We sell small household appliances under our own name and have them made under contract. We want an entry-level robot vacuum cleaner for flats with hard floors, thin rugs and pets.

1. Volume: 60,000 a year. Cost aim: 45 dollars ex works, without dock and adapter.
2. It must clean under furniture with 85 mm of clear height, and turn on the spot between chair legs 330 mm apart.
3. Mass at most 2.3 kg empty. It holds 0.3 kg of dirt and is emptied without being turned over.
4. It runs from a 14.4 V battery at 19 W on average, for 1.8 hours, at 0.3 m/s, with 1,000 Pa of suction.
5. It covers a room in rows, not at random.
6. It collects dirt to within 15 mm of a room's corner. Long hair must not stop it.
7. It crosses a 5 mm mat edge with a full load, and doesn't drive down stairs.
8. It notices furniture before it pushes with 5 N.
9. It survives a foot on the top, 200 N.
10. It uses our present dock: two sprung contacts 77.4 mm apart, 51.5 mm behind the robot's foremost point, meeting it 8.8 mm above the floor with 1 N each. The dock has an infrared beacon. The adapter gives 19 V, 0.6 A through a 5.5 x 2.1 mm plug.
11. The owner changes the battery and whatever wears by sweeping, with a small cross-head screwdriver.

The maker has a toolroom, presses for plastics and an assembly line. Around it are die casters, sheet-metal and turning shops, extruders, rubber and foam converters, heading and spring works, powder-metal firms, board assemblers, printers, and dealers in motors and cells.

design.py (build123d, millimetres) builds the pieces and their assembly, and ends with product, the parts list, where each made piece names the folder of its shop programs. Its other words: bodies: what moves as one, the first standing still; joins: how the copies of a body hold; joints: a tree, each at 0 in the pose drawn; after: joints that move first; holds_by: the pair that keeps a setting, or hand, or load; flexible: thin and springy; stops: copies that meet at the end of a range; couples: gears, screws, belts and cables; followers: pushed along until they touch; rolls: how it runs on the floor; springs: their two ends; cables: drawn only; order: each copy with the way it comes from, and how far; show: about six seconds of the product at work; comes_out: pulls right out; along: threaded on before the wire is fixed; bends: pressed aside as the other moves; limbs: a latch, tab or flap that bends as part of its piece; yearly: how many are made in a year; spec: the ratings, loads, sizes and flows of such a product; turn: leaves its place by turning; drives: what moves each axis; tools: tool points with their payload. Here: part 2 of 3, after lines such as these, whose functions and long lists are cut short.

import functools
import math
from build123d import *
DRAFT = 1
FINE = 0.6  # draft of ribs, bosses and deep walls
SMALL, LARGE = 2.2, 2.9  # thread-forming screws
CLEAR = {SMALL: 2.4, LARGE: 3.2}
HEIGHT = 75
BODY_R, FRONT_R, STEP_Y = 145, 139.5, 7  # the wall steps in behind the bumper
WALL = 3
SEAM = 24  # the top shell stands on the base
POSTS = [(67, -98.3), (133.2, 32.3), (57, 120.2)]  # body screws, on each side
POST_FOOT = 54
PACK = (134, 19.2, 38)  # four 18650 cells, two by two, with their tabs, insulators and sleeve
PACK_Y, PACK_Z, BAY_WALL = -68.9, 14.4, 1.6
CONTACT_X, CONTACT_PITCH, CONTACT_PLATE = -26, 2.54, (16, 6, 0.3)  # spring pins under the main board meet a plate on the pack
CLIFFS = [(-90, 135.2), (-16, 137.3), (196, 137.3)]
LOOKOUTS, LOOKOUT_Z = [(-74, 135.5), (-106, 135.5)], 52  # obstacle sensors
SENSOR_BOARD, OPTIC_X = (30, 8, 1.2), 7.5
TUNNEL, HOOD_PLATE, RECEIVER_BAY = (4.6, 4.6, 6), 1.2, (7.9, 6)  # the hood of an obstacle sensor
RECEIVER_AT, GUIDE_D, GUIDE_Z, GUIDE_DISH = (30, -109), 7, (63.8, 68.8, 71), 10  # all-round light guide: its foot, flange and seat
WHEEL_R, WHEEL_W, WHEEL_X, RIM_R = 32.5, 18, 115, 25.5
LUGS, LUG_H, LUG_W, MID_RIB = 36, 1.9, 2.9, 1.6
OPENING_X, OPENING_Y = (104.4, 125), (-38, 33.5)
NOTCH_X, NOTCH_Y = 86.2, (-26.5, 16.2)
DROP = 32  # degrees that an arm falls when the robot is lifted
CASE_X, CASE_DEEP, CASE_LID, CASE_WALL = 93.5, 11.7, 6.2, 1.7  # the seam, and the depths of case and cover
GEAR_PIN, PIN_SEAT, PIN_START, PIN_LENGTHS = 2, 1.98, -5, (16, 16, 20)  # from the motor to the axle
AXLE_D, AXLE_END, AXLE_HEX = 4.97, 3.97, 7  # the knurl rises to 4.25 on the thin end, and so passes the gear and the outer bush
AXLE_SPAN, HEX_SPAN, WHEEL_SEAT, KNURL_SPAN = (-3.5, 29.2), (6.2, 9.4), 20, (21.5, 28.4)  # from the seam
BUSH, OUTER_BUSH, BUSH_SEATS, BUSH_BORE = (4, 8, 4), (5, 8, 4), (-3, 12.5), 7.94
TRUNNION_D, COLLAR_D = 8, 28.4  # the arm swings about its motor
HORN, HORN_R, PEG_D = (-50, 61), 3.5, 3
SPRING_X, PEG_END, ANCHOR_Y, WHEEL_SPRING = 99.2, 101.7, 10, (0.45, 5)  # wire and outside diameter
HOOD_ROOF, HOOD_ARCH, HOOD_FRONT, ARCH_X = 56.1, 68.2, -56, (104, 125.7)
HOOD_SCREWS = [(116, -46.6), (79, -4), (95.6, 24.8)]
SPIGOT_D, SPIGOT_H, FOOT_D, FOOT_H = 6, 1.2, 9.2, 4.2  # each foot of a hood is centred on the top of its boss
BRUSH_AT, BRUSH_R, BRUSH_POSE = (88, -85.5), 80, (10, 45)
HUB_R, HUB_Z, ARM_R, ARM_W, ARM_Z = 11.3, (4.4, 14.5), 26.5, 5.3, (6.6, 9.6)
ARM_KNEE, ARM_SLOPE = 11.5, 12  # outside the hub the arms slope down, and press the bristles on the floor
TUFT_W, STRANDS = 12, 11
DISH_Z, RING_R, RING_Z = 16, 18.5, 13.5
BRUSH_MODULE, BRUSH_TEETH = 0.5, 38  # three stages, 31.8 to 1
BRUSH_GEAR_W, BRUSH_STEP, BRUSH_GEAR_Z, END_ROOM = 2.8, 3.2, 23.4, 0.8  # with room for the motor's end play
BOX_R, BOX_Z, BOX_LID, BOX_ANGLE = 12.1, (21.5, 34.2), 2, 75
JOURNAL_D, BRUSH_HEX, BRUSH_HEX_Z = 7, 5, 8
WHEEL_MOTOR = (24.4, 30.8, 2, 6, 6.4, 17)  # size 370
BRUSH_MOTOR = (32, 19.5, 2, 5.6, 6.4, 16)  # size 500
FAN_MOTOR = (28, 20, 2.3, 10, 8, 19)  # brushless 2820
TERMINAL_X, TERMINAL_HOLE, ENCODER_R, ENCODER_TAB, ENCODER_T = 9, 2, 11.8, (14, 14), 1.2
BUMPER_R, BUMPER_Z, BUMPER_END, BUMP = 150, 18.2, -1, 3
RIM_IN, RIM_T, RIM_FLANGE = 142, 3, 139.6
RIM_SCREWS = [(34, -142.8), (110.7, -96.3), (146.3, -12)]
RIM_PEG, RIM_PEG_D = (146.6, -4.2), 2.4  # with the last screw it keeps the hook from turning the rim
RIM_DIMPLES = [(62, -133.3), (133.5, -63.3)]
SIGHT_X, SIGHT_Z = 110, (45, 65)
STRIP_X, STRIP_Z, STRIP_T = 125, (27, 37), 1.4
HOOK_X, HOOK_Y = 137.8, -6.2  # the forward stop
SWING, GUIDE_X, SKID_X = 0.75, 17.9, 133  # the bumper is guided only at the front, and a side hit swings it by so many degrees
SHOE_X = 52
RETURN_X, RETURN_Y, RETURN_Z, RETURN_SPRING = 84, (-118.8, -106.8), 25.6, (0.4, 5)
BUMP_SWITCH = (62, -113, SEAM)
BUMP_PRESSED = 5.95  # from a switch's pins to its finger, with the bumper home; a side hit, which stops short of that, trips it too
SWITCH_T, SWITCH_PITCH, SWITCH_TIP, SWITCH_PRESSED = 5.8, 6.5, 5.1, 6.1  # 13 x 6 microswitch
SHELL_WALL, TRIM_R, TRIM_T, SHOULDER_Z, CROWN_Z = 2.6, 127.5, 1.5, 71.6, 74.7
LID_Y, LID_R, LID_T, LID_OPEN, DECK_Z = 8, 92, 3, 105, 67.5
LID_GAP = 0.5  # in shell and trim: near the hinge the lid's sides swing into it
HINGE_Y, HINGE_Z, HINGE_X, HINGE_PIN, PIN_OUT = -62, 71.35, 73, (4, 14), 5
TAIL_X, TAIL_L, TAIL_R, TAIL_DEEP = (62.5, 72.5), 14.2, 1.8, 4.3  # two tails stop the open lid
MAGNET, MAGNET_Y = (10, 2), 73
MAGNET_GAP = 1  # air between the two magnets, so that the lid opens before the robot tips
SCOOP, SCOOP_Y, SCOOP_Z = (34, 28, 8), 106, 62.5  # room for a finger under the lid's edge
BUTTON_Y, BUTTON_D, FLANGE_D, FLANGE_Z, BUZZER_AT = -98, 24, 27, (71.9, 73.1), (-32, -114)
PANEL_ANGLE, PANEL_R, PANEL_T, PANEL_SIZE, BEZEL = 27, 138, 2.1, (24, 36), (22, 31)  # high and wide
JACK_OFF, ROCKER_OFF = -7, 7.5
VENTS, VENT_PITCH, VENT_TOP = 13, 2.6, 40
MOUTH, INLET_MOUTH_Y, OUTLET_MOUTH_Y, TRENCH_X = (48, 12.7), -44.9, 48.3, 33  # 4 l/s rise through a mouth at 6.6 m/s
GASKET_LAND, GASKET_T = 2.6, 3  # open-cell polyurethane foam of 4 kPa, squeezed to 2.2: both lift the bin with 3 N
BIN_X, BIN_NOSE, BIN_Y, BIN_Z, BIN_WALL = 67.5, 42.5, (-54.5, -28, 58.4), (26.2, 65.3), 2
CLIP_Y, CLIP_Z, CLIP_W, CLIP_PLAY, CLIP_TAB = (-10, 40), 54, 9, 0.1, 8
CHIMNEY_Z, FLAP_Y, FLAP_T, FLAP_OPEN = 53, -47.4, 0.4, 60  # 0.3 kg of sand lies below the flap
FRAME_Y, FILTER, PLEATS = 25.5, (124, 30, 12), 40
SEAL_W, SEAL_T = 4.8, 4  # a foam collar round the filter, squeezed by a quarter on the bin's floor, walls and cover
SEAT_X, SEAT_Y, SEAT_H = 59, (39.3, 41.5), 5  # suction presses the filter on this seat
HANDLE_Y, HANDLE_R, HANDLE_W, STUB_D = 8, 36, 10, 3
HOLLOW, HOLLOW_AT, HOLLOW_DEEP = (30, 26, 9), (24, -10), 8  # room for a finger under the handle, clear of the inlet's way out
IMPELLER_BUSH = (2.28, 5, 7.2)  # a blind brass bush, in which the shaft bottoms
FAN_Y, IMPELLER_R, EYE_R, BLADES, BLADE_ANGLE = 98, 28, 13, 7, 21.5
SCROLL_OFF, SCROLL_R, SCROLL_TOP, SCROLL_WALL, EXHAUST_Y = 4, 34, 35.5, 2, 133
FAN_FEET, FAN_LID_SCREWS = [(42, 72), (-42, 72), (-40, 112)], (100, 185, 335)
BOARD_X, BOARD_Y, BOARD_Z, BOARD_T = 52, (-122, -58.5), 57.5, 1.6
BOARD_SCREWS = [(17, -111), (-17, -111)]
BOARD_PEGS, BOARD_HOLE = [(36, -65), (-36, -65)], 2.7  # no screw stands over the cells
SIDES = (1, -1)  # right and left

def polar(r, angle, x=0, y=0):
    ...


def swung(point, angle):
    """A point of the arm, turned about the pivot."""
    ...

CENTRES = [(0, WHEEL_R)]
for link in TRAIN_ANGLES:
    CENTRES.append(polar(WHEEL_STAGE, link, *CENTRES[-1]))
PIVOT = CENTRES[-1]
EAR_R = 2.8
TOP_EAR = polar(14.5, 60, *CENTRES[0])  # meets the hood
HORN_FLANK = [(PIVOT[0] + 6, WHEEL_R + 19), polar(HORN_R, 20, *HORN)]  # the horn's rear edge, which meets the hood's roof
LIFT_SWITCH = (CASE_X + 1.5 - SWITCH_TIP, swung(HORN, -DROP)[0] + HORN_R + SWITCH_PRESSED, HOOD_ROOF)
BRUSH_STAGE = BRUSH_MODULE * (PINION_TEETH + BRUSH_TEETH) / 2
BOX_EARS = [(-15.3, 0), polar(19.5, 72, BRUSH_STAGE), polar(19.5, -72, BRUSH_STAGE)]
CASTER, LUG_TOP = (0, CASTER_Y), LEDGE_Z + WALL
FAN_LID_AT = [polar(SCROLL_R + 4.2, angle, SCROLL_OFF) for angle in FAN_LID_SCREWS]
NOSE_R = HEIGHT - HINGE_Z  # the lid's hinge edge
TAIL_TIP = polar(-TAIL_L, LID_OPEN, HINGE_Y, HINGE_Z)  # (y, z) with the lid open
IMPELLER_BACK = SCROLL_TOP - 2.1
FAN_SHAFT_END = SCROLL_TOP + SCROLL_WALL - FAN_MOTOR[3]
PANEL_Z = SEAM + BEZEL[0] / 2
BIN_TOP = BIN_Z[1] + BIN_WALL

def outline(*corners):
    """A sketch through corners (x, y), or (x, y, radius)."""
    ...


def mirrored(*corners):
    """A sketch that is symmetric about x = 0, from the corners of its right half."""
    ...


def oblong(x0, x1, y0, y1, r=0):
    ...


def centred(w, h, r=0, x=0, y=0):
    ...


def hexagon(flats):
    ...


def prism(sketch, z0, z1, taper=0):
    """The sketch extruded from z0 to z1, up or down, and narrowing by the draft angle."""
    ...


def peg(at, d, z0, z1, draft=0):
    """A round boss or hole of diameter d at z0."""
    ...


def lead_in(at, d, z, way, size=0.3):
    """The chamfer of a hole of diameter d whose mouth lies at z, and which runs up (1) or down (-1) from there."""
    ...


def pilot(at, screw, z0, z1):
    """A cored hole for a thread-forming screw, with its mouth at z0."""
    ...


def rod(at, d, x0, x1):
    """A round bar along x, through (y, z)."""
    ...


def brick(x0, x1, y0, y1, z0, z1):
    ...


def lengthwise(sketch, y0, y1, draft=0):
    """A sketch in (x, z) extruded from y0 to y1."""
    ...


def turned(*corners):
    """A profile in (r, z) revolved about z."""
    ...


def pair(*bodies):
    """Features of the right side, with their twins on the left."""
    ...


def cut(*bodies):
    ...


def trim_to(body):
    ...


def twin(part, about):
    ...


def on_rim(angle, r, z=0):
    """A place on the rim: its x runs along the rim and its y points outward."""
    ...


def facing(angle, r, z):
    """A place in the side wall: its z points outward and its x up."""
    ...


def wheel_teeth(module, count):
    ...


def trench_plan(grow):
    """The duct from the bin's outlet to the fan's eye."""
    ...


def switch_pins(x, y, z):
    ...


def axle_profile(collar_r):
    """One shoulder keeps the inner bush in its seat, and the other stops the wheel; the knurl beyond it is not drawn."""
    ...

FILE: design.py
def make_axle():
    with BuildPart() as axle:
        add(turned(*axle_profile(AXLE_HEX)))
        trim_to(prism(hexagon(AXLE_HEX), *AXLE_SPAN))
    return axle.part


def rim_profile():
    """The outside of the wheel's rim as (r, z), with the bead that keys the tyre."""
    half = WHEEL_W / 2
    return [(RIM_R - 0.15, -half), (RIM_R, -1.2), (RIM_R + 1.3, -1), (RIM_R + 1.3, 1), (RIM_R, 1.2), (RIM_R - 0.15, half)]


def make_wheel():
    half, hub_face = WHEEL_W / 2, CASE_X + BUSH_SEATS[1] + BUSH[2] + 1.4 - WHEEL_X
    with BuildPart() as wheel:
        add(turned(*rim_profile(), (RIM_R - 3, half), (RIM_R - 4, half - 0.8), (0, half - 0.8), (0, half - 3.6), (RIM_R - 3, half - 3.6), (RIM_R - 2.7, -half)))
        add(peg((0, 0), 9.4, half - 2, hub_face, FINE))
        with PolarLocations(0, 6):
            add(prism(oblong(3.5, RIM_R - 1.5, -0.7, 0.7), half - 2.5, hub_face + 2, FINE))
        wide, tight, seat = AXLE_D / 2 + 0.03, AXLE_END / 2 - 0.03, CASE_X + WHEEL_SEAT - WHEEL_X
        cut(turned((0, hub_face - 1), (wide + 0.4, hub_face - 1), (wide + 0.4, hub_face), (wide, hub_face + 0.4), (wide, seat), (tight + 0.1, seat), (tight, seat + 0.4), (tight, half), (0, half)))
    return wheel.part


def make_tyre():
    root, crest = WHEEL_R - LUG_H, WHEEL_R - 0.03
    lug = outline((root - 1, -LUG_W / 2 - 0.4), (crest, -LUG_W / 2 + 0.1), (crest, LUG_W / 2 - 0.1), (root - 1, LUG_W / 2 + 0.4))
    with BuildPart() as tyre:
        add(turned(*rim_profile(), (root - 0.15, WHEEL_W / 2), (root, MID_RIB / 2), (crest - 0.5, MID_RIB / 2), (crest - 0.5, -MID_RIB / 2), (root, -MID_RIB / 2), (root - 0.15, -WHEEL_W / 2)))
        for side in SIDES:
            with PolarLocations(0, LUGS, start_angle=side * 90 / LUGS):
                add(prism(lug, side * (MID_RIB / 2 - 0.2), side * WHEEL_W / 2, FINE))
    return tyre.part


def arch(grow, z0):
    """The room of a wheel, over all of its swing."""
    with BuildPart() as room:
        add(prism(oblong(ARCH_X[0] - grow, ARCH_X[1] + grow, OPENING_Y[0] - 0.4 - grow, OPENING_Y[1] + 0.5 + grow), z0, HOOD_ARCH - 1.8 + 0.9 * grow, FINE))
        fillet(room.edges().filter_by(Axis.X).group_by(Axis.Z)[-1], 27 + grow)
    return room.part


def spring_barb():
    """The anchor's barb, and the window under it, as x0, x1, y0, y1."""
    return SPRING_X - 1.4, SPRING_X + 1.4, ANCHOR_Y + 2.5, ANCHOR_Y + 5


def hood_form():
    """The outside of a hood: an arch over the wheel, and a box over the gear case."""
    return arch(2, PIVOT[1]) + prism(oblong(NOTCH_X - 2, 109.4, HOOD_FRONT, NOTCH_Y[1] + 2.4, 2), PIVOT[1], HOOD_ROOF, FINE)


@functools.cache
def make_right_wheel_hood():
    foot = PIVOT[1]
    with BuildPart() as hood:
        add(hood_form())
        add([peg(at, FOOT_D, foot, foot + FOOT_H, FINE) for at in HOOD_SCREWS])
        (x0, y0), (x1, y1), (x2, y2) = HOOD_SCREWS
        webs = ((108, x0, y0 - 4, OPENING_Y[0] - 1), (x1, NOTCH_X - 1, y1 - 4, y1 + 4), (x2 - 4, ARCH_X[0] - 0.4, NOTCH_Y[1] + 1, y2))
        add([prism(oblong(*web), foot, foot + FOOT_H - 1, FINE) for web in webs])
        add(prism(oblong(108.2, x0 - 3.5, PIVOT[0] - 5.8, PIVOT[0] + 5), foot, foot + TRUNNION_D / 2 + 2, FINE))  # caps the trunnion
        add(prism(oblong(PEG_END + 0.7, PEG_END + 2.7, HOOD_FRONT + 1, -15), HOOD_ROOF - 1, HORN[1] + 3, FINE))  # keeps the spring on its peg
        add(switch_pins(*LIFT_SWITCH))
        x0, x1, y0, y1 = spring_barb()
        cut(arch(0, foot - 0.1), prism(oblong(NOTCH_X + 0.6, 106.25, -70, NOTCH_Y[1] + 0.4), foot - 0.1, HOOD_ROOF - 1.8, FINE))
        root, tip = [swung(at, -DROP) for at in HORN_FLANK]  # the end of the horn's slot stops the arm before the lift switch goes solid
        cut(Plane.YZ * prism(outline((-70, root[1]), root, tip, (-70, tip[1])), CASE_X - 1, PEG_END + 0.3))
        cut(brick(x0 - 0.5, x1 + 0.5, y0, y1 + 0.4, HOOD_ROOF - 3, HOOD_ROOF + 1))
        add([brick(x0, x1, ANCHOR_Y, y0, HOOD_ROOF - 1, HORN[1] + 2.6), brick(x0, x1, y0, y1, HORN[1] + 1, HORN[1] + 2.6)])  # spring anchor
        add(brick(x0, x1, ANCHOR_Y - 8, ANCHOR_Y + 1, HOOD_ROOF - 1, HORN[1] - 3.1))  # and its gusset
        add([prism(centred(2, 8, 0, CASE_X - 2.2 + 3.2 * k, TOP_EAR[0]), HOOD_ROOF - 1, TOP_EAR[1] + EAR_R - 0.7, FINE) for k in range(4)])  # upper stop
        cut(rod((TOP_EAR[0], TOP_EAR[1] - 0.2), 2 * EAR_R + 0.4, CASE_X - 4, CASE_X + 8.6))  # which cradles the ear
        cut(rod(PIVOT, COLLAR_D + 0.3, 80, 90), rod(PIVOT, TRUNNION_D + 0.25, 104, 111), *[peg(at, CLEAR[LARGE], 20, 34) for at in HOOD_SCREWS])
        cut(*[peg(at, SPIGOT_D + 0.08, foot - 0.1, foot + SPIGOT_H) + lead_in(at, SPIGOT_D + 0.08, foot, 1) for at in HOOD_SCREWS])
    return hood.part


def make_left_wheel_hood():
    return twin(make_right_wheel_hood(), Plane.YZ)


def make_coil(wire, outer, length):
    with BuildPart() as spring:
        with BuildSketch():
            Circle(outer / 2)
            Circle(outer / 2 - wire, mode=Mode.SUBTRACT)
        extrude(amount=length)
    return spring.part


WHEEL_SPRING_L = ANCHOR_Y - HORN[0] - PEG_D / 2
RETURN_L = RETURN_Y[1] - RETURN_Y[0]


def make_wheel_spring():
    return make_coil(*WHEEL_SPRING, WHEEL_SPRING_L)


def make_bumper_spring():
    return make_coil(*RETURN_SPRING, RETURN_L)


# ---------------------------------------------------------------- side brushes

def box_plan(grow):
    return oblong(-BOX_R - grow, BRUSH_STAGE + BOX_R + grow, -BOX_R - grow, BOX_R + grow, BOX_R + grow - 0.1)


def box_flange(z0, z1):
    """The three screw ears of a brush gearbox."""
    with BuildSketch() as plan:
        for x, y in BOX_EARS:
            root = (0, 0) if x < 0 else (BRUSH_STAGE, 0)
            with Locations(((x + root[0]) / 2, (y + root[1]) / 2)):
                SlotCenterToCenter(math.dist((x, y), root), 6, rotation=math.degrees(math.atan2(y - root[1], x - root[0])))
        add(box_plan(0.1))
    return prism(plan.face(), z0, z1)


def make_brush_case():
    (low, top), second = BOX_Z, (BRUSH_STAGE, 0)
    with BuildPart() as case:
        add([prism(box_plan(0), top - BOX_LID, low, DRAFT), box_flange(top - BOX_LID, top)])
        add([peg((0, 0), JOURNAL_D + 3.7, low + 0.5, HUB_Z[1] + 0.2, FINE), peg(second, 5.4, low + 0.5, low - 2.7)])
        cut(prism(box_plan(-1.6), top + 0.01, low + 1.5, FINE))
        add(peg((0, 0), JOURNAL_D + 3, low + 1, BRUSH_GEAR_Z - 0.1))  # thrust face
        cut(turned((0, 10), (JOURNAL_D / 2 + 0.01, 10), (JOURNAL_D / 2 + 0.15, BRUSH_GEAR_Z - 0.4), (JOURNAL_D / 2 + 0.55, BRUSH_GEAR_Z), (0, BRUSH_GEAR_Z)))
        cut(peg(second, PIN_SEAT, low - 2, top), *[peg(at, CLEAR[SMALL], low, top + 1) for at in BOX_EARS])
    return case.part


def make_brush_case_lid():
    top, motor = BOX_Z[1], (BRUSH_STAGE, 0)
    with BuildPart() as lid:
        add(box_flange(top, top + BOX_LID))
        add(prism(box_plan(-1.75), top, top - 0.6) - prism(box_plan(-2.75), top, top - 1) - brick(4, 21, -15, 15, 0, 50))  # locates it
        add(peg((0, 0), 5, top + 1, top - 0.65))
        cut(peg((0, 0), PIN_SEAT, top - 2, top + 1.3), peg(motor, BRUSH_MOTOR[4] + 0.1, top - 1, top + 3))
        cut(*[peg((BRUSH_STAGE, side * BRUSH_MOTOR[5] / 2), 2.2, top - 1, top + 3) for side in SIDES], *[peg(at, CLEAR[SMALL], top - 1, top + 3) for at in BOX_EARS])
    return lid.part


def make_brush_spindle():
    top = BRUSH_GEAR_Z + BRUSH_GEAR_W
    with BuildPart() as spindle:
        add(prism(wheel_teeth(BRUSH_MODULE, BRUSH_TEETH), BRUSH_GEAR_Z, top))
        add(peg((0, 0), JOURNAL_D + 0.1, BRUSH_GEAR_Z, HUB_Z[1], FINE))
        add(prism(hexagon(BRUSH_HEX + 0.1), HUB_Z[1], BRUSH_HEX_Z, FINE))
        cut(pilot((0, 0), SMALL, BRUSH_HEX_Z, BRUSH_GEAR_Z), peg((0, 0), GEAR_PIN + 0.1, BRUSH_GEAR_Z - 1.2, 30))
    return spindle.part


def hub_form():
    low, top = HUB_Z
    return turned((0, low), (6.4, low, 9), (HUB_R, low + 3.6, 1), (HUB_R - 0.1, top), (0, top))


@functools.cache
def make_brush_hub():
    low, top = HUB_Z
    with BuildPart() as hub:
        add(hub_form())
        cut(turned((HUB_R - 1.5, top + 1), (HUB_R - 1.7, ARM_Z[1] - 0.4), (7, ARM_Z[0]), (4.3, ARM_Z[0]), (4.2, top - 0.2), (0, top - 0.2), (0, top + 1)))
        with Locations(Location((0, 0, low), (180, 0, 0))):
            CounterBoreHole(CLEAR[SMALL] / 2, 2.5, 2)
        cut(prism(hexagon(BRUSH_HEX + 0.16), top, BRUSH_HEX_Z, FINE))
        with PolarLocations(0, 3):
            cut(prism(oblong(5.5, 15, 0.2 - ARM_W / 2, ARM_W / 2 - 0.2), top + 0.1, ARM_Z[0], FINE))
    return hub.part


TUFT_ROOT = (3.6, 1.6, 7)  # width, thickness, and length inside the arm


def arm_z(r):
    """The height of an arm's middle."""
    return sum(ARM_Z) / 2 - max(r - ARM_KNEE, 0) * math.tan(math.radians(ARM_SLOPE))


def arm_strip(radii, thick, wide):
    """A strip that follows the middle of an arm."""
    return lengthwise(outline(*[(r, arm_z(r) - thick / 2) for r in radii], *[(r, arm_z(r) + thick / 2) for r in reversed(radii)]), -wide / 2, wide / 2)


def make_brush_arms():
    wide, thick, deep = TUFT_ROOT
    with BuildPart() as arms:
        add(peg((0, 0), 13.2, *ARM_Z))
        with PolarLocations(0, 3):
            add(arm_strip((3, ARM_KNEE, ARM_R), ARM_Z[1] - ARM_Z[0], ARM_W))
        cut(peg((0, 0), 8, 0, 20), make_brush_hub())  # moulded through the hub's slots
        with PolarLocations(0, 3):
            cut(arm_strip((ARM_R - deep, ARM_R + 1), thick, wide))
    return arms.part


@functools.cache
def make_tuft():
    """Straight nylon bristles, fused at the root. Free, their tips would lie 6 mm under the floor, which bends them up."""
    wide, thick, deep = TUFT_ROOT
    root, start, slope = arm_z(ARM_R - deep), ARM_R + 9, math.tan(math.radians(ARM_SLOPE))
    spread = lambda x: wide + (TUFT_W - wide) * (x - ARM_R - 3) / (BRUSH_R - ARM_R - 3)
    comb = [(ARM_R - deep, -wide / 2), (ARM_R + 3, -wide / 2)]
    for k in range(STRANDS):
        y, tip = (k / (STRANDS - 1) - 0.5) * (TUFT_W - 0.6), BRUSH_R - 0.7 * (k * 2 % 3)
        comb += [(tip, y - 0.3), (tip, y + 0.3)]
        if k < STRANDS - 1:
            part = start + 9 + 4 * (k % 3)
            comb.append((part, ((k + 1) / STRANDS - 0.5) * spread(part)))
    comb += [(ARM_R + 3, wide / 2), (ARM_R - deep, wide / 2)]
    low, high = root - thick / 2, root + thick / 2
    droop = [(ARM_R - deep, low), (ARM_R - deep + low / slope, 0, 120), (BRUSH_R + 1, 0), (BRUSH_R + 1, 0.5), (ARM_R - deep + (high - 1.2) / slope, 1.2, 120), (ARM_R - deep, high)]
    with BuildPart() as tuft:
        add(prism(outline(*comb), -1, 12))
        trim_to(lengthwise(outline(*droop), -TUFT_W, TUFT_W))
    return tuft.part


# ---------------------------------------------------------------- fan

def scroll_plan(grow, end):
    with BuildSketch() as plan:
        with Locations((SCROLL_OFF, 0)):
            Circle(SCROLL_R + grow)
        add(oblong(SCROLL_OFF + 12 - grow, SCROLL_OFF + SCROLL_R + grow - 0.5, 0, end - FAN_Y))
    return plan.face()


def make_fan_scroll():
    floor = SEAM - SCROLL_WALL
    feet = [(x, y - FAN_Y) for x, y in FAN_FEET]
    with BuildPart() as scroll:
        with BuildSketch(Plane.XY.offset(floor)):
            with Locations((0, -FAN_Y)):
                add(trench_plan(3))
            add(scroll_plan(SCROLL_WALL + 0.5, EXHAUST_Y + 0.5))
            for x, y in feet:
                with Locations((x / 2, y / 2)):
                    SlotCenterToCenter(math.hypot(x, y), 8, rotation=math.degrees(math.atan2(y, x)))
            with Locations(*FAN_LID_AT):
                Circle(3)
        extrude(amount=SCROLL_WALL)
        add([prism(scroll_plan(SCROLL_WALL, EXHAUST_Y), SEAM, SCROLL_TOP, FINE), *[peg(at, 5.2, SEAM, SCROLL_TOP, FINE) for at in FAN_LID_AT]])
        cut(prism(scroll_plan(0, EXHAUST_Y + 5), SCROLL_TOP + 0.01, SEAM, FINE))
        cut(turned((0, floor - 1), (EYE_R + 1.5, floor - 1), (EYE_R + 1.5, floor), (EYE_R, floor + 1.2), (EYE_R, SEAM + 1), (0, SEAM + 1)), prism(centred(*MOUTH, 2, 0, OUTLET_MOUTH_Y - FAN_Y), 20, 25))
        cut(*[peg(at, CLEAR[LARGE], 20, 25) for at in feet], *[pilot(at, SMALL, SCROLL_TOP, SEAM) for at in FAN_LID_AT])
    return scroll.part


def make_fan_lid():
    d, _, _, _, boss, pitch = FAN_MOTOR
    with BuildPart() as lid:
        with BuildSketch(Plane.XY.offset(SCROLL_TOP)):
            add(scroll_plan(SCROLL_WALL, EXHAUST_Y))
            with Locations(*FAN_LID_AT):
                Circle(3)
        extrude(amount=SCROLL_WALL)
        add(peg((0, 0), d + 3.4, SCROLL_TOP + 1, SCROLL_TOP + 5) - peg((0, 0), d + 0.3, SCROLL_TOP + SCROLL_WALL, 50))  # centres the motor
        with PolarLocations(0, 6):
            add(brick(d / 2 + 1, SCROLL_R - 5, -0.6, 0.6, SCROLL_TOP + 1, SCROLL_TOP + 4.5))
        cut(peg((0, 0), boss + 0.1, 30, 45), *[peg((side * pitch / 2, 0), 2.2, 30, 45) for side in SIDES], *[peg(at, CLEAR[SMALL], 30, 45) for at in FAN_LID_AT])
    return lid.part


def make_impeller():
    """Its back lies at z = 0."""
    spiral = [polar(r, -math.degrees(math.log(r / EYE_R) / math.tan(math.radians(BLADE_ANGLE)))) for r in (EYE_R, 19.5, IMPELLER_R - 1)]
    with BuildPart() as impeller:
        r, low = IMPELLER_BUSH[1] / 2, -IMPELLER_BUSH[2]
        add(turned((r, 0), (IMPELLER_R, 0), (IMPELLER_R, -1.5), (r + 2, -1.5, 2), (r + 1.6, low), (r, low)))
        with BuildSketch() as blade:
            SlotArc(Edge.make_three_point_arc(*spiral), 1.4)
        with PolarLocations(0, BLADES):
            add(prism(blade.face(), -1, SEAM + 0.7 - IMPELLER_BACK, DRAFT))
    return impeller.part


def make_impeller_bush():
    """Its knurl is not drawn."""
    bore, outer, length = IMPELLER_BUSH
    with BuildPart() as bush:
        add(peg((0, 0), outer, 0, -length))
        cut(peg((0, 0), bore, 0, FAN_SHAFT_END - IMPELLER_BACK), lead_in((0, 0), bore, 0, -1))
    return bush.part


# ---------------------------------------------------------------- bumper

def bumper_r(z):
    return BUMPER_R - (z - BUMPER_Z) * math.tan(math.radians(DRAFT))


def band(inner, outer, z0=BUMPER_Z - 1, z1=70):
    """A ring that follows the bumper's wall, between two distances from its outside."""
    return turned((bumper_r(z0) + inner, z0), (bumper_r(z0) + outer, z0), (bumper_r(z1) + outer, z1), (bumper_r(z1) + inner, z1))


def sight(grow, draft=FINE):
    """The opening for the infrared window."""
    return lengthwise(oblong(-SIGHT_X - grow, SIGHT_X + grow, SIGHT_Z[0] - grow, SIGHT_Z[1] + grow, 4 + grow), -90, -160, draft)


def finger(x, wide, z0, z1, tip):
    """A block that stands in from the bumper's wall as far as y = tip."""
    root = -math.sqrt(BUMPER_R ** 2 - (x - wide / 2) ** 2) - 1
    grow = (tip - root) * math.tan(math.radians(FINE))
    return lengthwise(oblong(x - wide / 2 - grow, x + wide / 2 + grow, z0 - grow, z1 + grow), root, tip, FINE)


def bumper_room():
    return turned((0, 10), (bumper_r(10) - WALL, 10), (bumper_r(72) - WALL, CROWN_Z - 2.9, 5.5), (TRIM_R + 3.8, CROWN_Z - 1.8), (TRIM_R + 3.8, 80), (0, 80))

def bumper_form():
    return turned((0, BUMPER_Z), (BUMPER_R, BUMPER_Z), (bumper_r(CROWN_Z), CROWN_Z, 8), (0, CROWN_Z))


def make_bumper():
    x, y, z = BUMP_SWITCH
    shoe_z = LUG_TOP + 0.3
    with BuildPart() as bumper:
        add(bumper_form())
        trim_to(brick(-160, 160, -160, BUMPER_END, 0, 80))
        cut(bumper_room(), sight(0))
        # Screw bosses, shoes that ride on the base's lugs, guides astride the front cliff housing, switch fingers and spring pegs
        tips = [*[at[1] for at in RIM_SCREWS[:-1]], RIM_PEG[1]]
        inside = [*[finger(at[0], 5, BUMPER_Z - 2, BUMPER_Z + 7.5, tip + 2.6) for at, tip in zip(RIM_SCREWS, tips)],
                  finger(SHOE_X, 8, shoe_z, shoe_z + 2.4, -128) - peg((0, 0), 2 * (FRONT_R + BUMP + 0.2), 0, 40),
                  finger(GUIDE_X, 3, SEAM + 0.5, SEAM + 7.5, 1.5 - CLIFFS[0][1]), finger(GUIDE_X + 4, 8, SEAM + 0.8, SEAM + 3.2, -FRONT_R - 2),
                  finger(x + SWITCH_TIP, 4.4, z + 1.4, z + 4.4, y - BUMP_PRESSED - BUMP), finger(RETURN_X, 6, RETURN_Z - 3, RETURN_Z + 3, RETURN_Y[0])]
        add(pair(*[block & peg((0, 0), 2 * BUMPER_R - 1.6, BUMPER_Z, 40) for block in inside]))
        add(pair(finger(SKID_X, 1.6, SHOULDER_Z + 0.4, SHOULDER_Z + 1.5, BUMPER_END - 1) & peg((0, 0), 289, 60, 80)))  # its ends ride on the shell's shoulder
        add(pair(Pos(RETURN_X, 0, RETURN_Z) * (Plane.XZ * peg((0, 0), 3.8, 0.5 - RETURN_Y[0], BUMP - RETURN_Y[1], FINE))))
        cut(*pair(*[pilot(at, SMALL, BUMPER_Z, BUMPER_Z + 6) for at in RIM_SCREWS], peg(RIM_PEG, RIM_PEG_D + 0.16, BUMPER_Z, BUMPER_Z + 3)))
    return bumper.part


@functools.cache
def make_right_bumper_rim():
    low = BUMPER_Z - RIM_T
    with BuildPart() as rim:
        add(turned((RIM_IN, low), (BUMPER_R - 0.8, low), (BUMPER_R, low + 0.8), (BUMPER_R, BUMPER_Z), (RIM_IN, BUMPER_Z)))
        flange = turned((RIM_FLANGE, BUMPER_Z - 1.6), (RIM_IN + 1, BUMPER_Z - 1.6), (RIM_IN + 1, BUMPER_Z), (RIM_FLANGE, BUMPER_Z))
        add([flange & prism(outline((0, 0), polar(160, a), polar(160, b)), 10, 20) for a, b in ((-83, -59.5), (-35, -24))])
        trim_to(brick(0.15, 160, -160, BUMPER_END, 0, 40))
        add([brick(HOOK_X, 143.4, HOOK_Y - 3, HOOK_Y + 3.6, low, BUMPER_Z), brick(HOOK_X, 143.2, HOOK_Y, HOOK_Y + 3, low, BUMPER_Z + 2.9)])  # hook
        add(Pos(*RIM_PEG) * turned((0, low + 1), (RIM_PEG_D / 2, low + 1), (RIM_PEG_D / 2, BUMPER_Z + 2.2), (RIM_PEG_D / 2 - 0.3, BUMPER_Z + 2.6), (0, BUMPER_Z + 2.6)))
        # Reliefs for the cliff sensors and the brush
        cut(prism(outline((-1, -145.2), (13.5, -144.7, 5), (23, -137), (-1, -137)), 10, 20), peg((BRUSH_AT[0], BRUSH_AT[1] - BUMP / 2), 2 * RING_R + BUMP + 1.2, 10, 20),
            prism(outline((124, -62), (135.8, -58.5, 5), (145.6, -27.5, 8), (138, -15)), 10, 20))
        cut(prism(outline((21, -146.9), (17.5, -146.5), (24, -141.8), (46, -136.4), (49, -140.2)), 10, low + 0.3), *[peg(at, 2.4, 10, low + 0.7) for at in RIM_DIMPLES])
        with Locations(*[Location((*at, low), (180, 0, 0)) for at in RIM_SCREWS]):
            CounterBoreHole(CLEAR[SMALL] / 2, 2.2, 1.7)
    return rim.part


def make_left_bumper_rim():
    return twin(make_right_bumper_rim(), Plane.YZ)


def make_bumper_window():
    with BuildPart() as window:
        add(band(-WALL - 1.2, -WALL) & sight(1.2, 0))
        add(band(-WALL, 0) & sight(-0.1))
    return window.part


def make_bumper_strip():
    with BuildPart() as strip:
        add(band(0, STRIP_T))
        trim_to(lengthwise(oblong(-STRIP_X, STRIP_X, *STRIP_Z, 3), -70, -160))
    return strip.part


# ---------------------------------------------------------------- top shell, lid and bin

@functools.cache
def shell_form(inset):
    lean = lambda r, z: r - inset - (z - SEAM) * math.tan(math.radians(DRAFT))
    low, top, crown, shoulder = SEAM - inset, HEIGHT - TRIM_T - inset, CROWN_Z - inset, SHOULDER_Z - inset
    with BuildPart() as form:
        add(turned((0, low), (lean(BODY_R, low), low), (lean(BODY_R, crown), crown, 8 - inset), (TRIM_R + 0.5 + inset, crown), (TRIM_R + 0.3 + inset, top), (0, top)))
        trim_to(prism(oblong(-200, 200, STEP_Y + inset, 200), SEAM - 5, 90, FINE))
        add(turned((0, low), (lean(FRONT_R, low), low), (lean(FRONT_R, shoulder), shoulder, 4 - inset), (TRIM_R + 0.2 - inset, shoulder), (TRIM_R - inset, top), (0, top)))
    return form.part


@functools.cache
def lid_plan(grow, front):
    with BuildSketch() as plan:
        with Locations((0, LID_Y)):
            Circle(LID_R + grow)
        add(oblong(-100, 100, front, 120), mode=Mode.INTERSECT)
        add(oblong(-HINGE_X - grow, HINGE_X + grow, front, 0))
    return plan.face()


LID_FRONT = HINGE_Y - NOSE_R * math.tan(math.radians(LID_OPEN / 2)) - 0.6  # the open lid clears the trim here
STOP_Y = TAIL_TIP[0] + TAIL_R - (DECK_Z - 1 - TAIL_TIP[1]) * math.tan(math.radians(FINE))  # the root of the buttresses that its tails meet


def bin_plan(grow, wider=0):
    front, shoulder, back = BIN_Y
    x, nose = BIN_X + grow + wider, BIN_NOSE + grow
    return mirrored((nose, front - grow, 5 + grow), (nose, shoulder - grow, 5 - grow), (x, shoulder - grow, 6 + grow), (x, back + grow, 6 + grow))


def shell_notches():
    """Openings in the lower edge of the wall: for the sensors, the bumper's fingers, the switch panel and the exhaust."""
    notch = lambda x0, x1, y0, y1, top: prism(oblong(x0, x1, y0, y1), SEAM - 1, top, FINE)
    return [notch(-58, 58, -145, -112, LOOKOUT_Z + 4.3), notch(-91, 91, -145, -100, 32),
            on_rim(PANEL_ANGLE, BODY_R) * notch(-BEZEL[1] / 2 - 0.35, BEZEL[1] / 2 + 0.35, -7, 3, SEAM + BEZEL[0] + 0.15),
            *[on_rim(*at) * notch(-17.2, 17.2, -5, 8, 44) for at in CLIFFS[1:]],
            *[on_rim(90 + (k - VENTS // 2) * VENT_PITCH, BODY_R) * notch(-1.8, 1.8, -5, 3, VENT_TOP) for k in range(VENTS)]]


PANEL = facing(PANEL_ANGLE, PANEL_R, PANEL_Z)
JACK, ROCKER = PANEL * Pos(0, JACK_OFF), PANEL * Pos(0, ROCKER_OFF)


def make_switch_panel():
    """Carries the power switch (13.5 x 8.5 cut-out) and the 5.5 x 2.1 charging jack (M8). It is wired on the bench, and stands on the base."""
    (high, wide), foot = PANEL_SIZE, -BEZEL[0] / 2
    with BuildPart() as panel:
        add([prism(oblong(foot, foot + high, -wide / 2, wide / 2), -PANEL_T, 0), prism(centred(*BEZEL), 0, 9, FINE)])
        cut(prism(centred(BEZEL[0] - 3.2, BEZEL[1] - 3.2, 1.5), 9, 0, FINE))
        trim_to(PANEL.inverse() * (Pos(0, 0, -0.5) * shell_form(0)))
        cut(prism(centred(13.6, 8.5, 0, 0, ROCKER_OFF), -3, 1), peg((0, JACK_OFF), 8.1, -3, 1))
    return panel.part


def scoop(grow):
    """The finger's hollow behind the lid."""
    wide, long, r = SCOOP
    with BuildPart() as hollow:
        add(prism(centred(wide + 2 * grow, long + 2 * grow, r + grow, 0, SCOOP_Y), HEIGHT - TRIM_T + 0.01 - grow / 2, SCOOP_Z - grow, DRAFT))
        fillet(hollow.faces().sort_by(Axis.Z)[0].edges(), 4 + grow)
    return hollow.part


def make_light_guide():
    """Infrared from any side enters the rod, and the cone in its top turns it down to the receiver."""
    (foot, flange, _), r = GUIDE_Z, GUIDE_D / 2
    with BuildPart() as guide:
        add(turned((0, flange + 1), (1.7, flange + 1), (1.8, foot), (r - 0.1, foot), (r, flange - 1.2), (r + 1.5, flange - 1.2), (r + 1.5, flange), (r, flange),
                   (r - 0.1, HEIGHT), (r - 0.6, HEIGHT), (0, HEIGHT - r + 0.6)))
    return guide.part


def tail_slot():
    return prism(oblong(TAIL_X[0] - 0.6, TAIL_X[1] + 0.7, HINGE_Y - TAIL_L - TAIL_R - 0.7, STOP_Y + 0.4), HEIGHT, DECK_Z - 2.4, FINE)


def lid_stop():
    """A buttress under the deck, braced by two ribs against the bin well."""
    (x0, x1), low = TAIL_X, TAIL_TIP[1] - 2
    return [prism(oblong(x0 - 1, x1 + 1, STOP_Y, STOP_Y + 3), DECK_Z - 1, low, FINE),
            *[prism(oblong(x - 1, x + 1, STOP_Y + 1, BIN_Y[1] + 1), DECK_Z - 1, low, FINE) for x in (x0 + 1.5, x1 - 1.5)]]


def make_top_shell():
    top = HEIGHT - TRIM_T
    pin_r = HINGE_PIN[0] / 2
    pin_slot = lambda grow, z0, z1: brick(HINGE_X - 1, HINGE_X + PIN_OUT + 0.4 + grow, HINGE_Y - pin_r - 0.12 - grow, HINGE_Y + pin_r + 0.12 + grow, z0, z1)
    with BuildPart() as shell:
        add(shell_form(0))
        cut(shell_form(SHELL_WALL))
        # Lid recess and bin well
        add([prism(lid_plan(2.7, LID_FRONT - 2.5), top - 1, DECK_Z - 2.2, DRAFT), prism(bin_plan(2.8, 3.4), DECK_Z - 1, SEAM, FINE), *pair(pin_slot(2.2, DECK_Z - 0.5, top - 1))])
        add([*pair(*lid_stop()), scoop(2.2), Pos(*RECEIVER_AT) * turned((0, GUIDE_Z[1]), (GUIDE_D / 2 + 2.5, GUIDE_Z[1]), (GUIDE_DISH + 2.5, top - 2), (0, top - 2))])
        add([peg((0, MAGNET_Y), MAGNET[0] + 3.4, DECK_Z - 1, DECK_Z - MAGNET[1] - 1.5), peg((0, BUTTON_Y), FLANGE_D + 4, top - 1, top - 4.5)])
        # Screw posts and ribs
        for side in SIDES:
            add([peg((side * x, y), 6.4, (CROWN_Z if y > 0 else top) - 1.5, POST_FOOT, FINE) for x, y in POSTS])
        add([on_rim(angle, r) * prism(oblong(-0.9, 0.9, -4, 2), SHOULDER_Z - 1, LOOKOUT_Z + SENSOR_BOARD[1] / 2 + 0.1, FINE) for angle, r in LOOKOUTS])
        add([on_rim(angle, 0) * prism(oblong(-0.75, 0.75, LID_R + 2 + LID_Y * math.sin(math.radians(angle)), BODY_R - 2), top - 1, 64, FINE) & shell_form(1) for angle in (35, 50, 73, 107, 130, 145, 160)])
        cut(prism(lid_plan(LID_GAP, LID_FRONT - 0.2), top + 0.01, DECK_Z, DRAFT), prism(bin_plan(0.5, 3.4), DECK_Z + 0.1, BIN_Z[0], FINE), *pair(pin_slot(0, HINGE_Z - pin_r - 0.1, top + 1), tail_slot()))
        cut(peg((0, MAGNET_Y), MAGNET[0] + 0.2, DECK_Z - MAGNET[1], DECK_Z + 1), peg((0, BUTTON_Y), BUTTON_D, 60, 80), peg((0, BUTTON_Y), FLANGE_D + 0.8, FLANGE_Z[0] - 1.1, 80))
        cut(*[prism(centred(MOUTH[0] + 2 * GASKET_LAND + 0.4, MOUTH[1] + 2 * GASKET_LAND + 0.4, 4, 0, y), SEAM - 1, BIN_Z[0]) for y in (INLET_MOUTH_Y, OUTLET_MOUTH_Y)])
        cut(peg(BUZZER_AT, 3, 60, 80), *shell_notches(), scoop(0), *pair(*[pilot(at, LARGE, POST_FOOT, POST_FOOT + 16) for at in POSTS]))
        cut(Pos(*RECEIVER_AT) * turned((0, 60), (GUIDE_D / 2 + 0.05, 60), (GUIDE_D / 2 + 0.05, GUIDE_Z[2]), (GUIDE_D / 2 + 1, GUIDE_Z[2]), (GUIDE_DISH, top), (GUIDE_DISH, HEIGHT), (0, HEIGHT)))
        # A foot on the top bears through these on each wheel's stop and outer bearing, and not on the hood's screws
        add(pair(prism(centred(2.2, 10, 0, CASE_X - 0.6, TOP_EAR[0]), DECK_Z - 1, HOOD_ROOF + 0.1, FINE), prism(centred(2.2, 10, 0, 107.7, PIVOT[0]), top - 1, HOOD_ROOF + 0.1, FINE)))
        # These keep the main board and the four microswitches on their pins
        add([peg(at, 4, DECK_Z - 1, BOARD_Z + BOARD_T + 0.1, FINE) for at in BOARD_PEGS])
        (lift_x, lift_y, lift_z), bump_z = LIFT_SWITCH, BUMP_SWITCH[2]
        add(pair(peg((lift_x, lift_y), 3, DECK_Z - 1, lift_z + SWITCH_T + 0.1), on_rim(-60, 0) * prism(oblong(-1.1, 1.1, 129.5, FRONT_R - 1.6), SHOULDER_Z - 1.5, bump_z + SWITCH_T + 0.1, FINE)))
    return shell.part


def trim_holes():
    with BuildSketch() as holes:
        add(lid_plan(LID_GAP, LID_FRONT))
        add(centred(SCOOP[0] + 0.4, SCOOP[1] + 0.4, SCOOP[2] + 0.2, 0, SCOOP_Y))
        with Locations(RECEIVER_AT):
            Circle(GUIDE_DISH + 0.2)
        with Locations((0, BUTTON_Y)):
            Circle(BUTTON_D / 2 + 0.3)
        with Locations(BUZZER_AT):
            Circle(1.6)
    return holes.faces()


def make_top_trim():
    with BuildPart() as trim:
        with BuildSketch():
            Circle(TRIM_R)
            add(trim_holes(), mode=Mode.SUBTRACT)
        extrude(amount=TRIM_T)
    return trim.part


def lid_tail():
    """A lever ahead of the hinge, its knuckle, and the ribs that carry its load into the lid."""
    (x0, x1), tip, rib_z = TAIL_X, (HINGE_Y - TAIL_L, HINGE_Z), DECK_Z + 0.1
    with BuildSketch() as side:
        add(outline(polar(TAIL_R, 90, *tip), polar(TAIL_R, 257, *tip), (HINGE_Y - 3, HINGE_Z - TAIL_DEEP), (HINGE_Y + 3, rib_z), (HINGE_Y + 7, rib_z),
                    (HINGE_Y + 7, HEIGHT - 0.4), (HINGE_Y - 1.4, HEIGHT - 0.4), (HINGE_Y - 5.6, HINGE_Z + TAIL_R, 4)))
        with Locations(tip):
            Circle(TAIL_R)
    with BuildPart() as tail:
        plan = oblong(x0, x1, tip[0] - 3, HINGE_Y + 6.5)
        add([prism(plan, HINGE_Z, HEIGHT, DRAFT), prism(plan, HINGE_Z, 60, DRAFT)])
        trim_to(Plane.YZ * prism(side.face(), 0, 100))
    return [tail.part, *[prism(oblong(x, x + 2.8, HINGE_Y + 5, 0), HEIGHT - 2, rib_z + 0.1, FINE) for x in (x0 + 0.3, x1 - 4.2)]]


def pin_seat(beyond=5):
    d, length = HINGE_PIN
    return rod((HINGE_Y, HINGE_Z), d - 0.02, HINGE_X + PIN_OUT - length, HINGE_X + beyond)


def make_lid():
    under = HEIGHT - LID_T
    nose = outline((HINGE_Y - NOSE_R, HINGE_Z - 0.3), (HINGE_Y - NOSE_R, HEIGHT, NOSE_R - 0.01), (120, HEIGHT), (120, 60), (HINGE_Y + 6, 60), (HINGE_Y + 6, DECK_Z), (HINGE_Y + 1.5, HINGE_Z - 2.6), (HINGE_Y - 1.5, HINGE_Z - 2.6))
    with BuildPart() as lid:
        add([prism(lid_plan(0, HINGE_Y - 5), HINGE_Z, HEIGHT, DRAFT), prism(lid_plan(0, HINGE_Y - 5), HINGE_Z, DECK_Z, DRAFT)])
        trim_to(Plane.YZ * prism(nose, -100, 100))
        cut(prism(lid_plan(-2.6, HINGE_Y + 0.4), DECK_Z - 1, under, DRAFT))
        add(pair(*lid_tail()))
        cut(*pair(pin_seat()))
        add(pair(prism(oblong(52, 53.5, -24, 54), under + 0.5, BIN_TOP + 0.1, FINE)))  # these hold the bin down on its gaskets
        add(peg((0, MAGNET_Y), MAGNET[0] + 3.2, under + 0.5, DECK_Z + 0.1, FINE))
        cut(peg((0, MAGNET_Y), MAGNET[0] + 0.2, 60, DECK_Z + MAGNET_GAP + MAGNET[1]))
        cut(prism(centred(SCOOP[0] - 4, 14, 3, 0, LID_Y + LID_R), 60, HINGE_Z - 0.2, DRAFT))  # finger lift
    return lid.part


def make_button():
    stem = BOARD_Z + BOARD_T + 5
    with BuildPart() as button:
        r, (low, high) = BUTTON_D / 2, FLANGE_Z  # the flange lies under the trim
        add(turned((0, HEIGHT - 0.7), (r - 2, HEIGHT - 0.1), (r - 0.1, HEIGHT - 0.1, 0.6), (r, high), (FLANGE_D / 2, high), (FLANGE_D / 2, low), (r - 1.6, low), (r - 1.8, HEIGHT - 2.3), (0, HEIGHT - 2.3)))
        add(peg((0, 0), 5.8, HEIGHT - 2, stem - 1, FINE))
        cut(peg((0, 0), 3.46, stem - 2, stem), peg((0, 0), 2.6, stem - 1, HEIGHT - 2.3, FINE))
    return button.part


def make_dust_bin():
    low, top = BIN_Z
    floor = low + BIN_WALL
    front = INLET_MOUTH_Y - MOUTH[1] / 2
    with BuildPart() as bin_:
        add(prism(bin_plan(0), top, low, FINE))
        add(pair(*[prism(centred(2, CLIP_W - 1, 0, BIN_X, y), top, CLIP_Z, FINE) for y in CLIP_Y]))  # lugs for the cover's hooks
        cut(prism(bin_plan(-BIN_WALL), top + 0.01, floor, FINE))
        add(prism(oblong(-MOUTH[0] / 2 - 1.9, MOUTH[0] / 2 + 1.9, BIN_Y[0] + 0.9, INLET_MOUTH_Y + MOUTH[1] / 2 + 1.9), floor - 0.5, CHIMNEY_Z, FINE))
        add(pair(prism(oblong(BIN_X - 4.2, BIN_X - 1, FRAME_Y - 2, FRAME_Y - 0.2), floor - 0.5, floor + 24, FINE)))  # guides of the filter frame
        add(prism(oblong(-SEAT_X - 1, SEAT_X + 1, *SEAT_Y), floor - 0.5, floor + SEAT_H, FINE))
        add(pair(prism(oblong(SEAT_X, BIN_X - 1, *SEAT_Y), floor - 0.5, top - 2.7, FINE)))
        cut(prism(centred(*MOUTH, 2, 0, INLET_MOUTH_Y), low - 0.1, CHIMNEY_Z - BIN_WALL, FINE), prism(centred(*MOUTH, 2, 0, OUTLET_MOUTH_Y), low - 1, floor))
        cut(prism(oblong(1 - MOUTH[0] / 2, MOUTH[0] / 2 - 1, FLAP_Y, front + MOUTH[1] - 0.4, 1.5), CHIMNEY_Z - 3, CHIMNEY_Z + 1))
    return bin_.part


def hook_window(y):
    return BIN_X + 0.2, BIN_X + 1.3, y - CLIP_W / 2, y + CLIP_W / 2


def make_bin_cover():
    low, top = BIN_Z[1], BIN_TOP
    catch, tip = CLIP_Z - CLIP_PLAY, CLIP_Z - CLIP_TAB  # a square catch; a nail under the tab below it frees the hook
    hook = outline((BIN_X + 1.3, top), (BIN_X + 2.8, top), (BIN_X + 2.58, tip), (BIN_X + 1.35, tip), (BIN_X + 1.25, catch - 3),
                   (BIN_X + 0.3, catch - 0.6), (BIN_X + 0.3, catch), (BIN_X + 1.15, catch))
    wide, long, r = HOLLOW
    with BuildPart() as cover:
        add(prism(bin_plan(0), low, top))
        add(prism(bin_plan(-BIN_WALL - 0.15), low, low - 2.5) - prism(bin_plan(-BIN_WALL - 1.65), low, low - 3) - brick(-80, 80, FRAME_Y - 0.3, SEAT_Y[0] + 0.5, 50, 80))  # sealing lip
        add(prism(centred(wide + 3.4, long + 3.4, r + 1.7, *HOLLOW_AT), low, top - HOLLOW_DEEP - 1.8, 10))
        cut(prism(centred(wide, long, r, *HOLLOW_AT), top + 0.01, top - HOLLOW_DEEP, 10))
        for half, deep in ((SEAT_X - 0.2, SEAT_H), (BIN_X - BIN_WALL - 0.6, 2.45)):
            add(prism(oblong(-half, half, SEAT_Y[0], SEAT_Y[1] - 0.3), low + 0.5, low - deep, FINE))  # the top of the filter's seat
        add(pair(*[prism(centred(4, CLIP_W + 4, 1, BIN_X + 0.85, y), low, top) for y in CLIP_Y]))
        cut(*pair(*[brick(*hook_window(y), low - 1, top + 1) for y in CLIP_Y]))
        add(pair(*[lengthwise(hook, y - CLIP_W, y + CLIP_W) & prism(centred(10, CLIP_W - 1, 0, BIN_X, y), top, tip - 1, FINE) for y in CLIP_Y]))
        add([peg((side * 18, HANDLE_Y), 2.4, top - 0.5, top + 2.5) for side in SIDES])  # locate the handle's keeper
    return cover.part


def make_bin_handle():
    with BuildPart() as handle:
        with BuildSketch(Plane.XY.offset(-STUB_D / 2)):
            Circle(HANDLE_R + HANDLE_W)
            Circle(HANDLE_R, mode=Mode.SUBTRACT)
            add(oblong(-60, 60, -60, 0), mode=Mode.INTERSECT)
        extrude(amount=STUB_D)
        add(pair(rod((0, 0), STUB_D, HANDLE_R - 6, HANDLE_R + HANDLE_W - 0.1)))
    return handle.part


def keeper_form():
    return prism(centred(2 * HANDLE_R - 0.8, 8, 1.5), BIN_TOP, BIN_TOP + STUB_D + 1.4, DRAFT)


def make_handle_keeper():
    low = BIN_TOP
    with BuildPart() as keeper:
        add(keeper_form())
        cut(*pair(prism(oblong(HANDLE_R - 6.4, HANDLE_R + 1, -STUB_D / 2 - 0.15, STUB_D / 2 + 0.15), low - 0.1, low + STUB_D + 0.25, FINE), peg((18, 0), 2.5, 60, low + 2.8),
                  prism(oblong(21.5, HANDLE_R - 8, -2.4, 2.4), low - 0.1, low + 2.8)), prism(centred(29, 4.8), low - 0.1, low + 2.8))
    return keeper.part


def flap_plan():
    return oblong(-MOUTH[0] / 2 - 1.2, MOUTH[0] / 2 + 1.2, BIN_Y[0] + 2.2, INLET_MOUTH_Y + MOUTH[1] / 2 + 1.5, 1)


def make_inlet_flap():
    with BuildPart() as flap:
        extrude(flap_plan(), amount=FLAP_T)
    return flap.part


def make_filter_frame():
    """Lies with z toward the rear, and y up from the bin's floor."""
    high = BIN_Z[1] - BIN_Z[0] - BIN_WALL - 0.1
    half, (long, tall, thick) = BIN_X - BIN_WALL - 0.15, FILTER
    with BuildPart() as frame:
        add(prism(mirrored((half - high * math.tan(math.radians(FINE)), 0), (half, high)), 0, 1.6))
        add(prism(centred(long + 3.2, tall + 3.2, 1.5, 0, high / 2), 1, 1.6 + thick - SEAL_T, FINE))
        cut(prism(centred(long + 0.16, tall + 0.16, 0, 0, high / 2), 1.61 + thick, 1.6, FINE))
        with Locations((0, high / 2)):
            with GridLocations(long / 3 - 0.4, tall / 2 - 0.5, 3, 2):
                cut(prism(centred(long / 3 - 2.6, tall / 2 - 2.4, 1), -1, 1.6))
    return frame.part


def make_filter_seal():
    long, tall, _ = FILTER
    with BuildPart() as seal:
        with BuildSketch():
            RectangleRounded(long + 2 * SEAL_W - 0.6, tall + 2 * SEAL_W, 0.5)
            Rectangle(long, tall, mode=Mode.SUBTRACT)
        extrude(amount=SEAL_T)
    return seal.part


def gasket_plans():
    return centred(MOUTH[0] + 2 * GASKET_LAND, MOUTH[1] + 2 * GASKET_LAND, 4.2), centred(*MOUTH, 2)


def make_gasket():
    outer, hole = gasket_plans()
    with BuildPart() as gasket:
        with BuildSketch():
            add(outer)
            add(hole, mode=Mode.SUBTRACT)
        extrude(amount=GASKET_T)
    return gasket.part


# ---------------------------------------------------------------- circuit boards

def make_main_board():
    with BuildPart() as board:
        with BuildSketch():
            add(oblong(-BOARD_X, BOARD_X, *BOARD_Y, 3))
            with Locations(*BOARD_SCREWS, *BOARD_PEGS):
                Circle(BOARD_HOLE / 2, mode=Mode.SUBTRACT)
        extrude(amount=BOARD_T)
    return board.part


def make_sensor_board():
    long, wide, thick = SENSOR_BOARD
    with BuildPart() as board:
        with BuildSketch():
            RectangleRounded(long, wide, 1)
            Circle(1.2, mode=Mode.SUBTRACT)
        extrude(amount=thick)
    return board.part


def make_lookout_board():
    long, wide, thick = SENSOR_BOARD
    with BuildPart() as board:
        with BuildSketch():
            RectangleRounded(long, wide, 1)
        extrude(amount=thick)
    return board.part


def make_sensor_hood():
    """Lies on a lookout board."""
    (long, wide, _), (bore_x, bore_y, deep) = SENSOR_BOARD, TUNNEL
    with BuildPart() as hood:
        add(prism(centred(long, wide, 1), 0, -HOOD_PLATE))
        add(pair(prism(centred(bore_x + 2 * HOOD_PLATE, bore_y + 2 * HOOD_PLATE, 1.5, OPTIC_X), -HOOD_PLATE, -deep, FINE)))
        cut(*pair(prism(centred(bore_x, bore_y, 0.4, OPTIC_X), 0.01, -deep - 0.01, FINE)), prism(centred(*RECEIVER_BAY, 0.4), 1, -HOOD_PLATE))
    return hood.part


def encoder_plan():
    wide, top = ENCODER_TAB
    return mirrored((ENCODER_R, -9, 6.5), (ENCODER_R, 5, 2), (wide / 2, top, 1))


def make_encoder_board():
    with BuildPart() as board:
        with BuildSketch():
            add(encoder_plan())
            Circle(WHEEL_MOTOR[4] / 2 + 0.1, mode=Mode.SUBTRACT)
            with GridLocations(2 * TERMINAL_X, 0, 2, 1):
                Circle(TERMINAL_HOLE / 2, mode=Mode.SUBTRACT)
        extrude(amount=ENCODER_T)
    return board.part


# ---------------------------------------------------------------- bought parts

def make_screw(d, length, tapping=True):
    """A pan-head screw with a cross recess; the shank points to -z."""
    r, high, point = (0.95 * d, 0.83 * d, 0.8 * d) if tapping else (d, 0.8 * d, 0.12 * d)
    with BuildPart() as screw:
        add(turned((0, -length), ((0.1 if tapping else 0.38) * d, -length), (d / 2, point - length), (d / 2, 0), (r, 0), (r, high, 0.4 * d), (0, high)))
        with PolarLocations(0, 2, angular_range=180):
            cut(Plane.XZ * prism(mirrored((0.15 * d, 0.3 * high), (0.6 * d, high + 0.1)), -0.11 * d, 0.11 * d))
    return screw.part


def make_dowel(d, length):
    """Knurls are not drawn."""
    with BuildPart() as pin:
        Cylinder(d / 2, length, align=(Align.CENTER, Align.CENTER, Align.MIN))
        chamfer(pin.edges().filter_by(GeomType.CIRCLE), 0.2)
    return pin.part


def make_ring(bore, outer, length):
    with BuildPart() as ring:
        Cylinder(outer / 2, length, align=(Align.CENTER, Align.CENTER, Align.MIN))
        if bore:
            Hole(bore / 2)
        chamfer(ring.edges().filter_by(GeomType.CIRCLE), 0.2)
    return ring.part


def make_motor(size, through=False):
    """The can lies under z = 0, with two M2 threads in its face and two terminals behind."""
    d, length, shaft, _, boss, pitch = size
    with BuildPart() as motor:
        add(turned((0, 1.5), (boss / 2, 1.5), (boss / 2, 0), (d / 2, 0, 0.9), (d / 2, 2.5 - length), (d / 2 - 0.4, 2.5 - length), (d / 2 - 0.4, -length), (boss / 2, -length), (boss / 2, -length - 1.5), (0, -length - 1.5)))
        add([brick(side * TERMINAL_X - 0.2, side * TERMINAL_X + 0.2, -0.8, 0.8, -length - 2.4, -length) for side in SIDES])
        cut(peg((0, 0), shaft + 0.04, 2, -length - 2 if through else -3.1), *[peg((side * pitch / 2, 0), 2, 0, -3.5) for side in SIDES])
    return motor.part


def make_motor_shaft(size, through=False):
    _, length, d, out, _, _ = size
    with BuildPart() as shaft:
        add(peg((0, 0), d, out, -length - 5 if through else -3))
        chamfer(shaft.edges().filter_by(GeomType.CIRCLE), 0.2)
    return shaft.part


def make_pack():
    long, thick, high = PACK
    with BuildPart() as pack:
        with BuildSketch(Plane.YZ):
            SlotOverall(high, thick, rotation=90)
        extrude(amount=long / 2, both=True)
        fillet(pack.faces().filter_by(Axis.X).edges(), 1)
        add(prism(centred(*CONTACT_PLATE[:2], 0.5, CONTACT_X), high / 2 - 1, high / 2 + CONTACT_PLATE[2]))
    return pack.part


def make_battery_contacts():
    """Five spring pins at their working height: two for plus, one for the thermistor and two for minus."""
    with BuildPart() as contacts:
        add(prism(centred(5 * CONTACT_PITCH, CONTACT_PITCH), 0, -2.5))
        with GridLocations(CONTACT_PITCH, 0, 5, 1):
            add(peg((0, 0), 1.1, -2, PACK_Z + PACK[2] + CONTACT_PLATE[2] - BOARD_Z))
    return contacts.part


def make_filter():
    """Pleated paper in a card frame."""
    long, tall, thick = FILTER
    pitch = (long - 3) / PLEATS
    folds = [(-long / 2 + 1.5 + pitch * k / 2, 0.1 + (thick - 1.8) * (k % 2)) for k in range(2 * PLEATS + 1)]
    with BuildPart() as filter_:
        add(prism(centred(long, tall), 0, thick) - prism(centred(long - 3.2, tall - 3.2), 0, thick))
        add(lengthwise(outline(*folds, *[(x, z + 1.6) for x, z in reversed(folds)]), 1 - tall / 2, tall / 2 - 1))
    return filter_.part


def make_mesh():
    with BuildPart() as mesh:
        extrude(centred(FILTER[0] + 2, FILTER[1] + 2, 2), amount=0.3)
    return mesh.part


LEVER_HINGE = (-5.4, 5.3, SWITCH_T / 2)


def make_switch_case():
    """A 12.8 x 6.5 x 5.8 microswitch with its three terminals; the lever lies at +y."""
    with BuildPart() as case:
        add(brick(-6.4, 6.4, -1.5, 5, 0, SWITCH_T))
        chamfer(case.edges().filter_by(Axis.Z), 0.4)
        add([brick(x - 0.25, x + 0.25, -5, -1.5, 2.3, 3.5) for x in (-5.08, 0, 5.08)])
        cut(*[peg((side * SWITCH_PITCH / 2, 0), 2, 0, SWITCH_T) for side in SIDES], brick(-2.75, -0.25, 2.2, 5, 2.05, 3.75), peg(LEVER_HINGE[:2], 1.3, 1.2, 4.6))
    return case.part


def make_switch_lever():
    with BuildPart() as lever:
        with Locations(Location(LEVER_HINGE, (0, 0, 12.5))):
            Cylinder(0.6, 3.2)
            with Locations((5.4, 0, 0)):
                Box(10.8, 0.3, 3.2)
        with Locations(Location((-1.5, 5.03, SWITCH_T / 2), (90, 0, 0))):
            Cylinder(0.8, 2.06)  # its plunger
    return lever.part


def make_tact_body():
    with BuildPart() as body:
        add(brick(-3, 3, -3, 3, 0, 3.5))
        add([brick(-4.5, 4.5, side * 2.25 - 0.35, side * 2.25 + 0.35, 0, 0.3) for side in SIDES])
        cut(peg((0, 0), 3.7, 2.45, 4))
    return body.part


def make_tact_plunger():
    with BuildPart() as plunger:
        add(peg((0, 0), 3.5, 2.7, 5))
    return plunger.part


def make_rocker_housing():
    with BuildPart() as housing:
        add([prism(centred(15, 10.5, 1), 0, 1.5), brick(-6.6, 6.6, -4.1, 4.1, -10.5, 0)])
        add(pair(lengthwise(outline((6.55, -0.8), (6.8, -2), (7.3, -2.6), (6.55, -6.8)), -1.9, 1.9)))  # snap wedges
        add([brick(x - 0.4, x + 0.4, -1.4, 1.4, -16.5, -10.5) for x in (0, 5)])
        cut(brick(-5.6, 5.6, -3.4, 3.4, -4, 2), Pos(0, 0, 0.75) * (Plane.XZ * peg((0, 0), 1.3, -3.85, 3.85)))
    return housing.part


def make_rocker():
    with BuildPart() as rocker:
        with Locations(Location((0, 0, 0.75), (0, -11, 0))):
            add(lengthwise(outline((0, 1.05), (5.45, 2.1), (5.45, -2), (-5.45, -2), (-5.45, 2.1)), -3.25, 3.25) & (Plane.XZ * peg((0, 0), 10.9, -4, 4)))
            add(Plane.XZ * peg((0, 0), 1.2, -3.8, 3.8))
    return rocker.part


def make_jack():
    with BuildPart() as jack:
        add(turned((2.85, 2), (5, 2), (5, 0), (4, 0), (4, -8), (3.25, -8), (3.25, -13), (0, -13), (0, 0), (1, 0), (1, -7), (2.85, -7)))
    return jack.part


def make_jack_nut():
    with BuildPart() as nut:
        extrude(hexagon(13), amount=4)
        Hole(4)
    return nut.part


# ---------------------------------------------------------------- places

FLIP = Rot(180, 0, 0)


def on_arm(side, at=CENTRES[0], w=0, turn=0):
    """A place on a wheel arm, w outboard of the seam; its z points outboard."""
    return Location(Plane((side * (CASE_X + w), *at), x_dir=(0, *polar(1, turn)), z_dir=(side, 0, 0)))


def on_case(side):
    return Location(Plane((side * CASE_X, *CENTRES[0]), x_dir=(0, 1, 0), z_dir=(1, 0, 0)))


def on_switch(side, x, y, z):
    """A microswitch on its two pins, with the lever in front and its tip outboard."""
    return Location(Plane((side * x, y, z + SWITCH_T * (side > 0)), x_dir=(side, 0, 0), z_dir=(0, 0, -side)))


def rearward(x, y, z):
    return Location(Plane((x, y, z), x_dir=(-1, 0, 0), z_dir=(0, 1, 0)))


def both_sides(points, z):
    return [Pos(side * x, y, z) for side in SIDES for x, y in points]
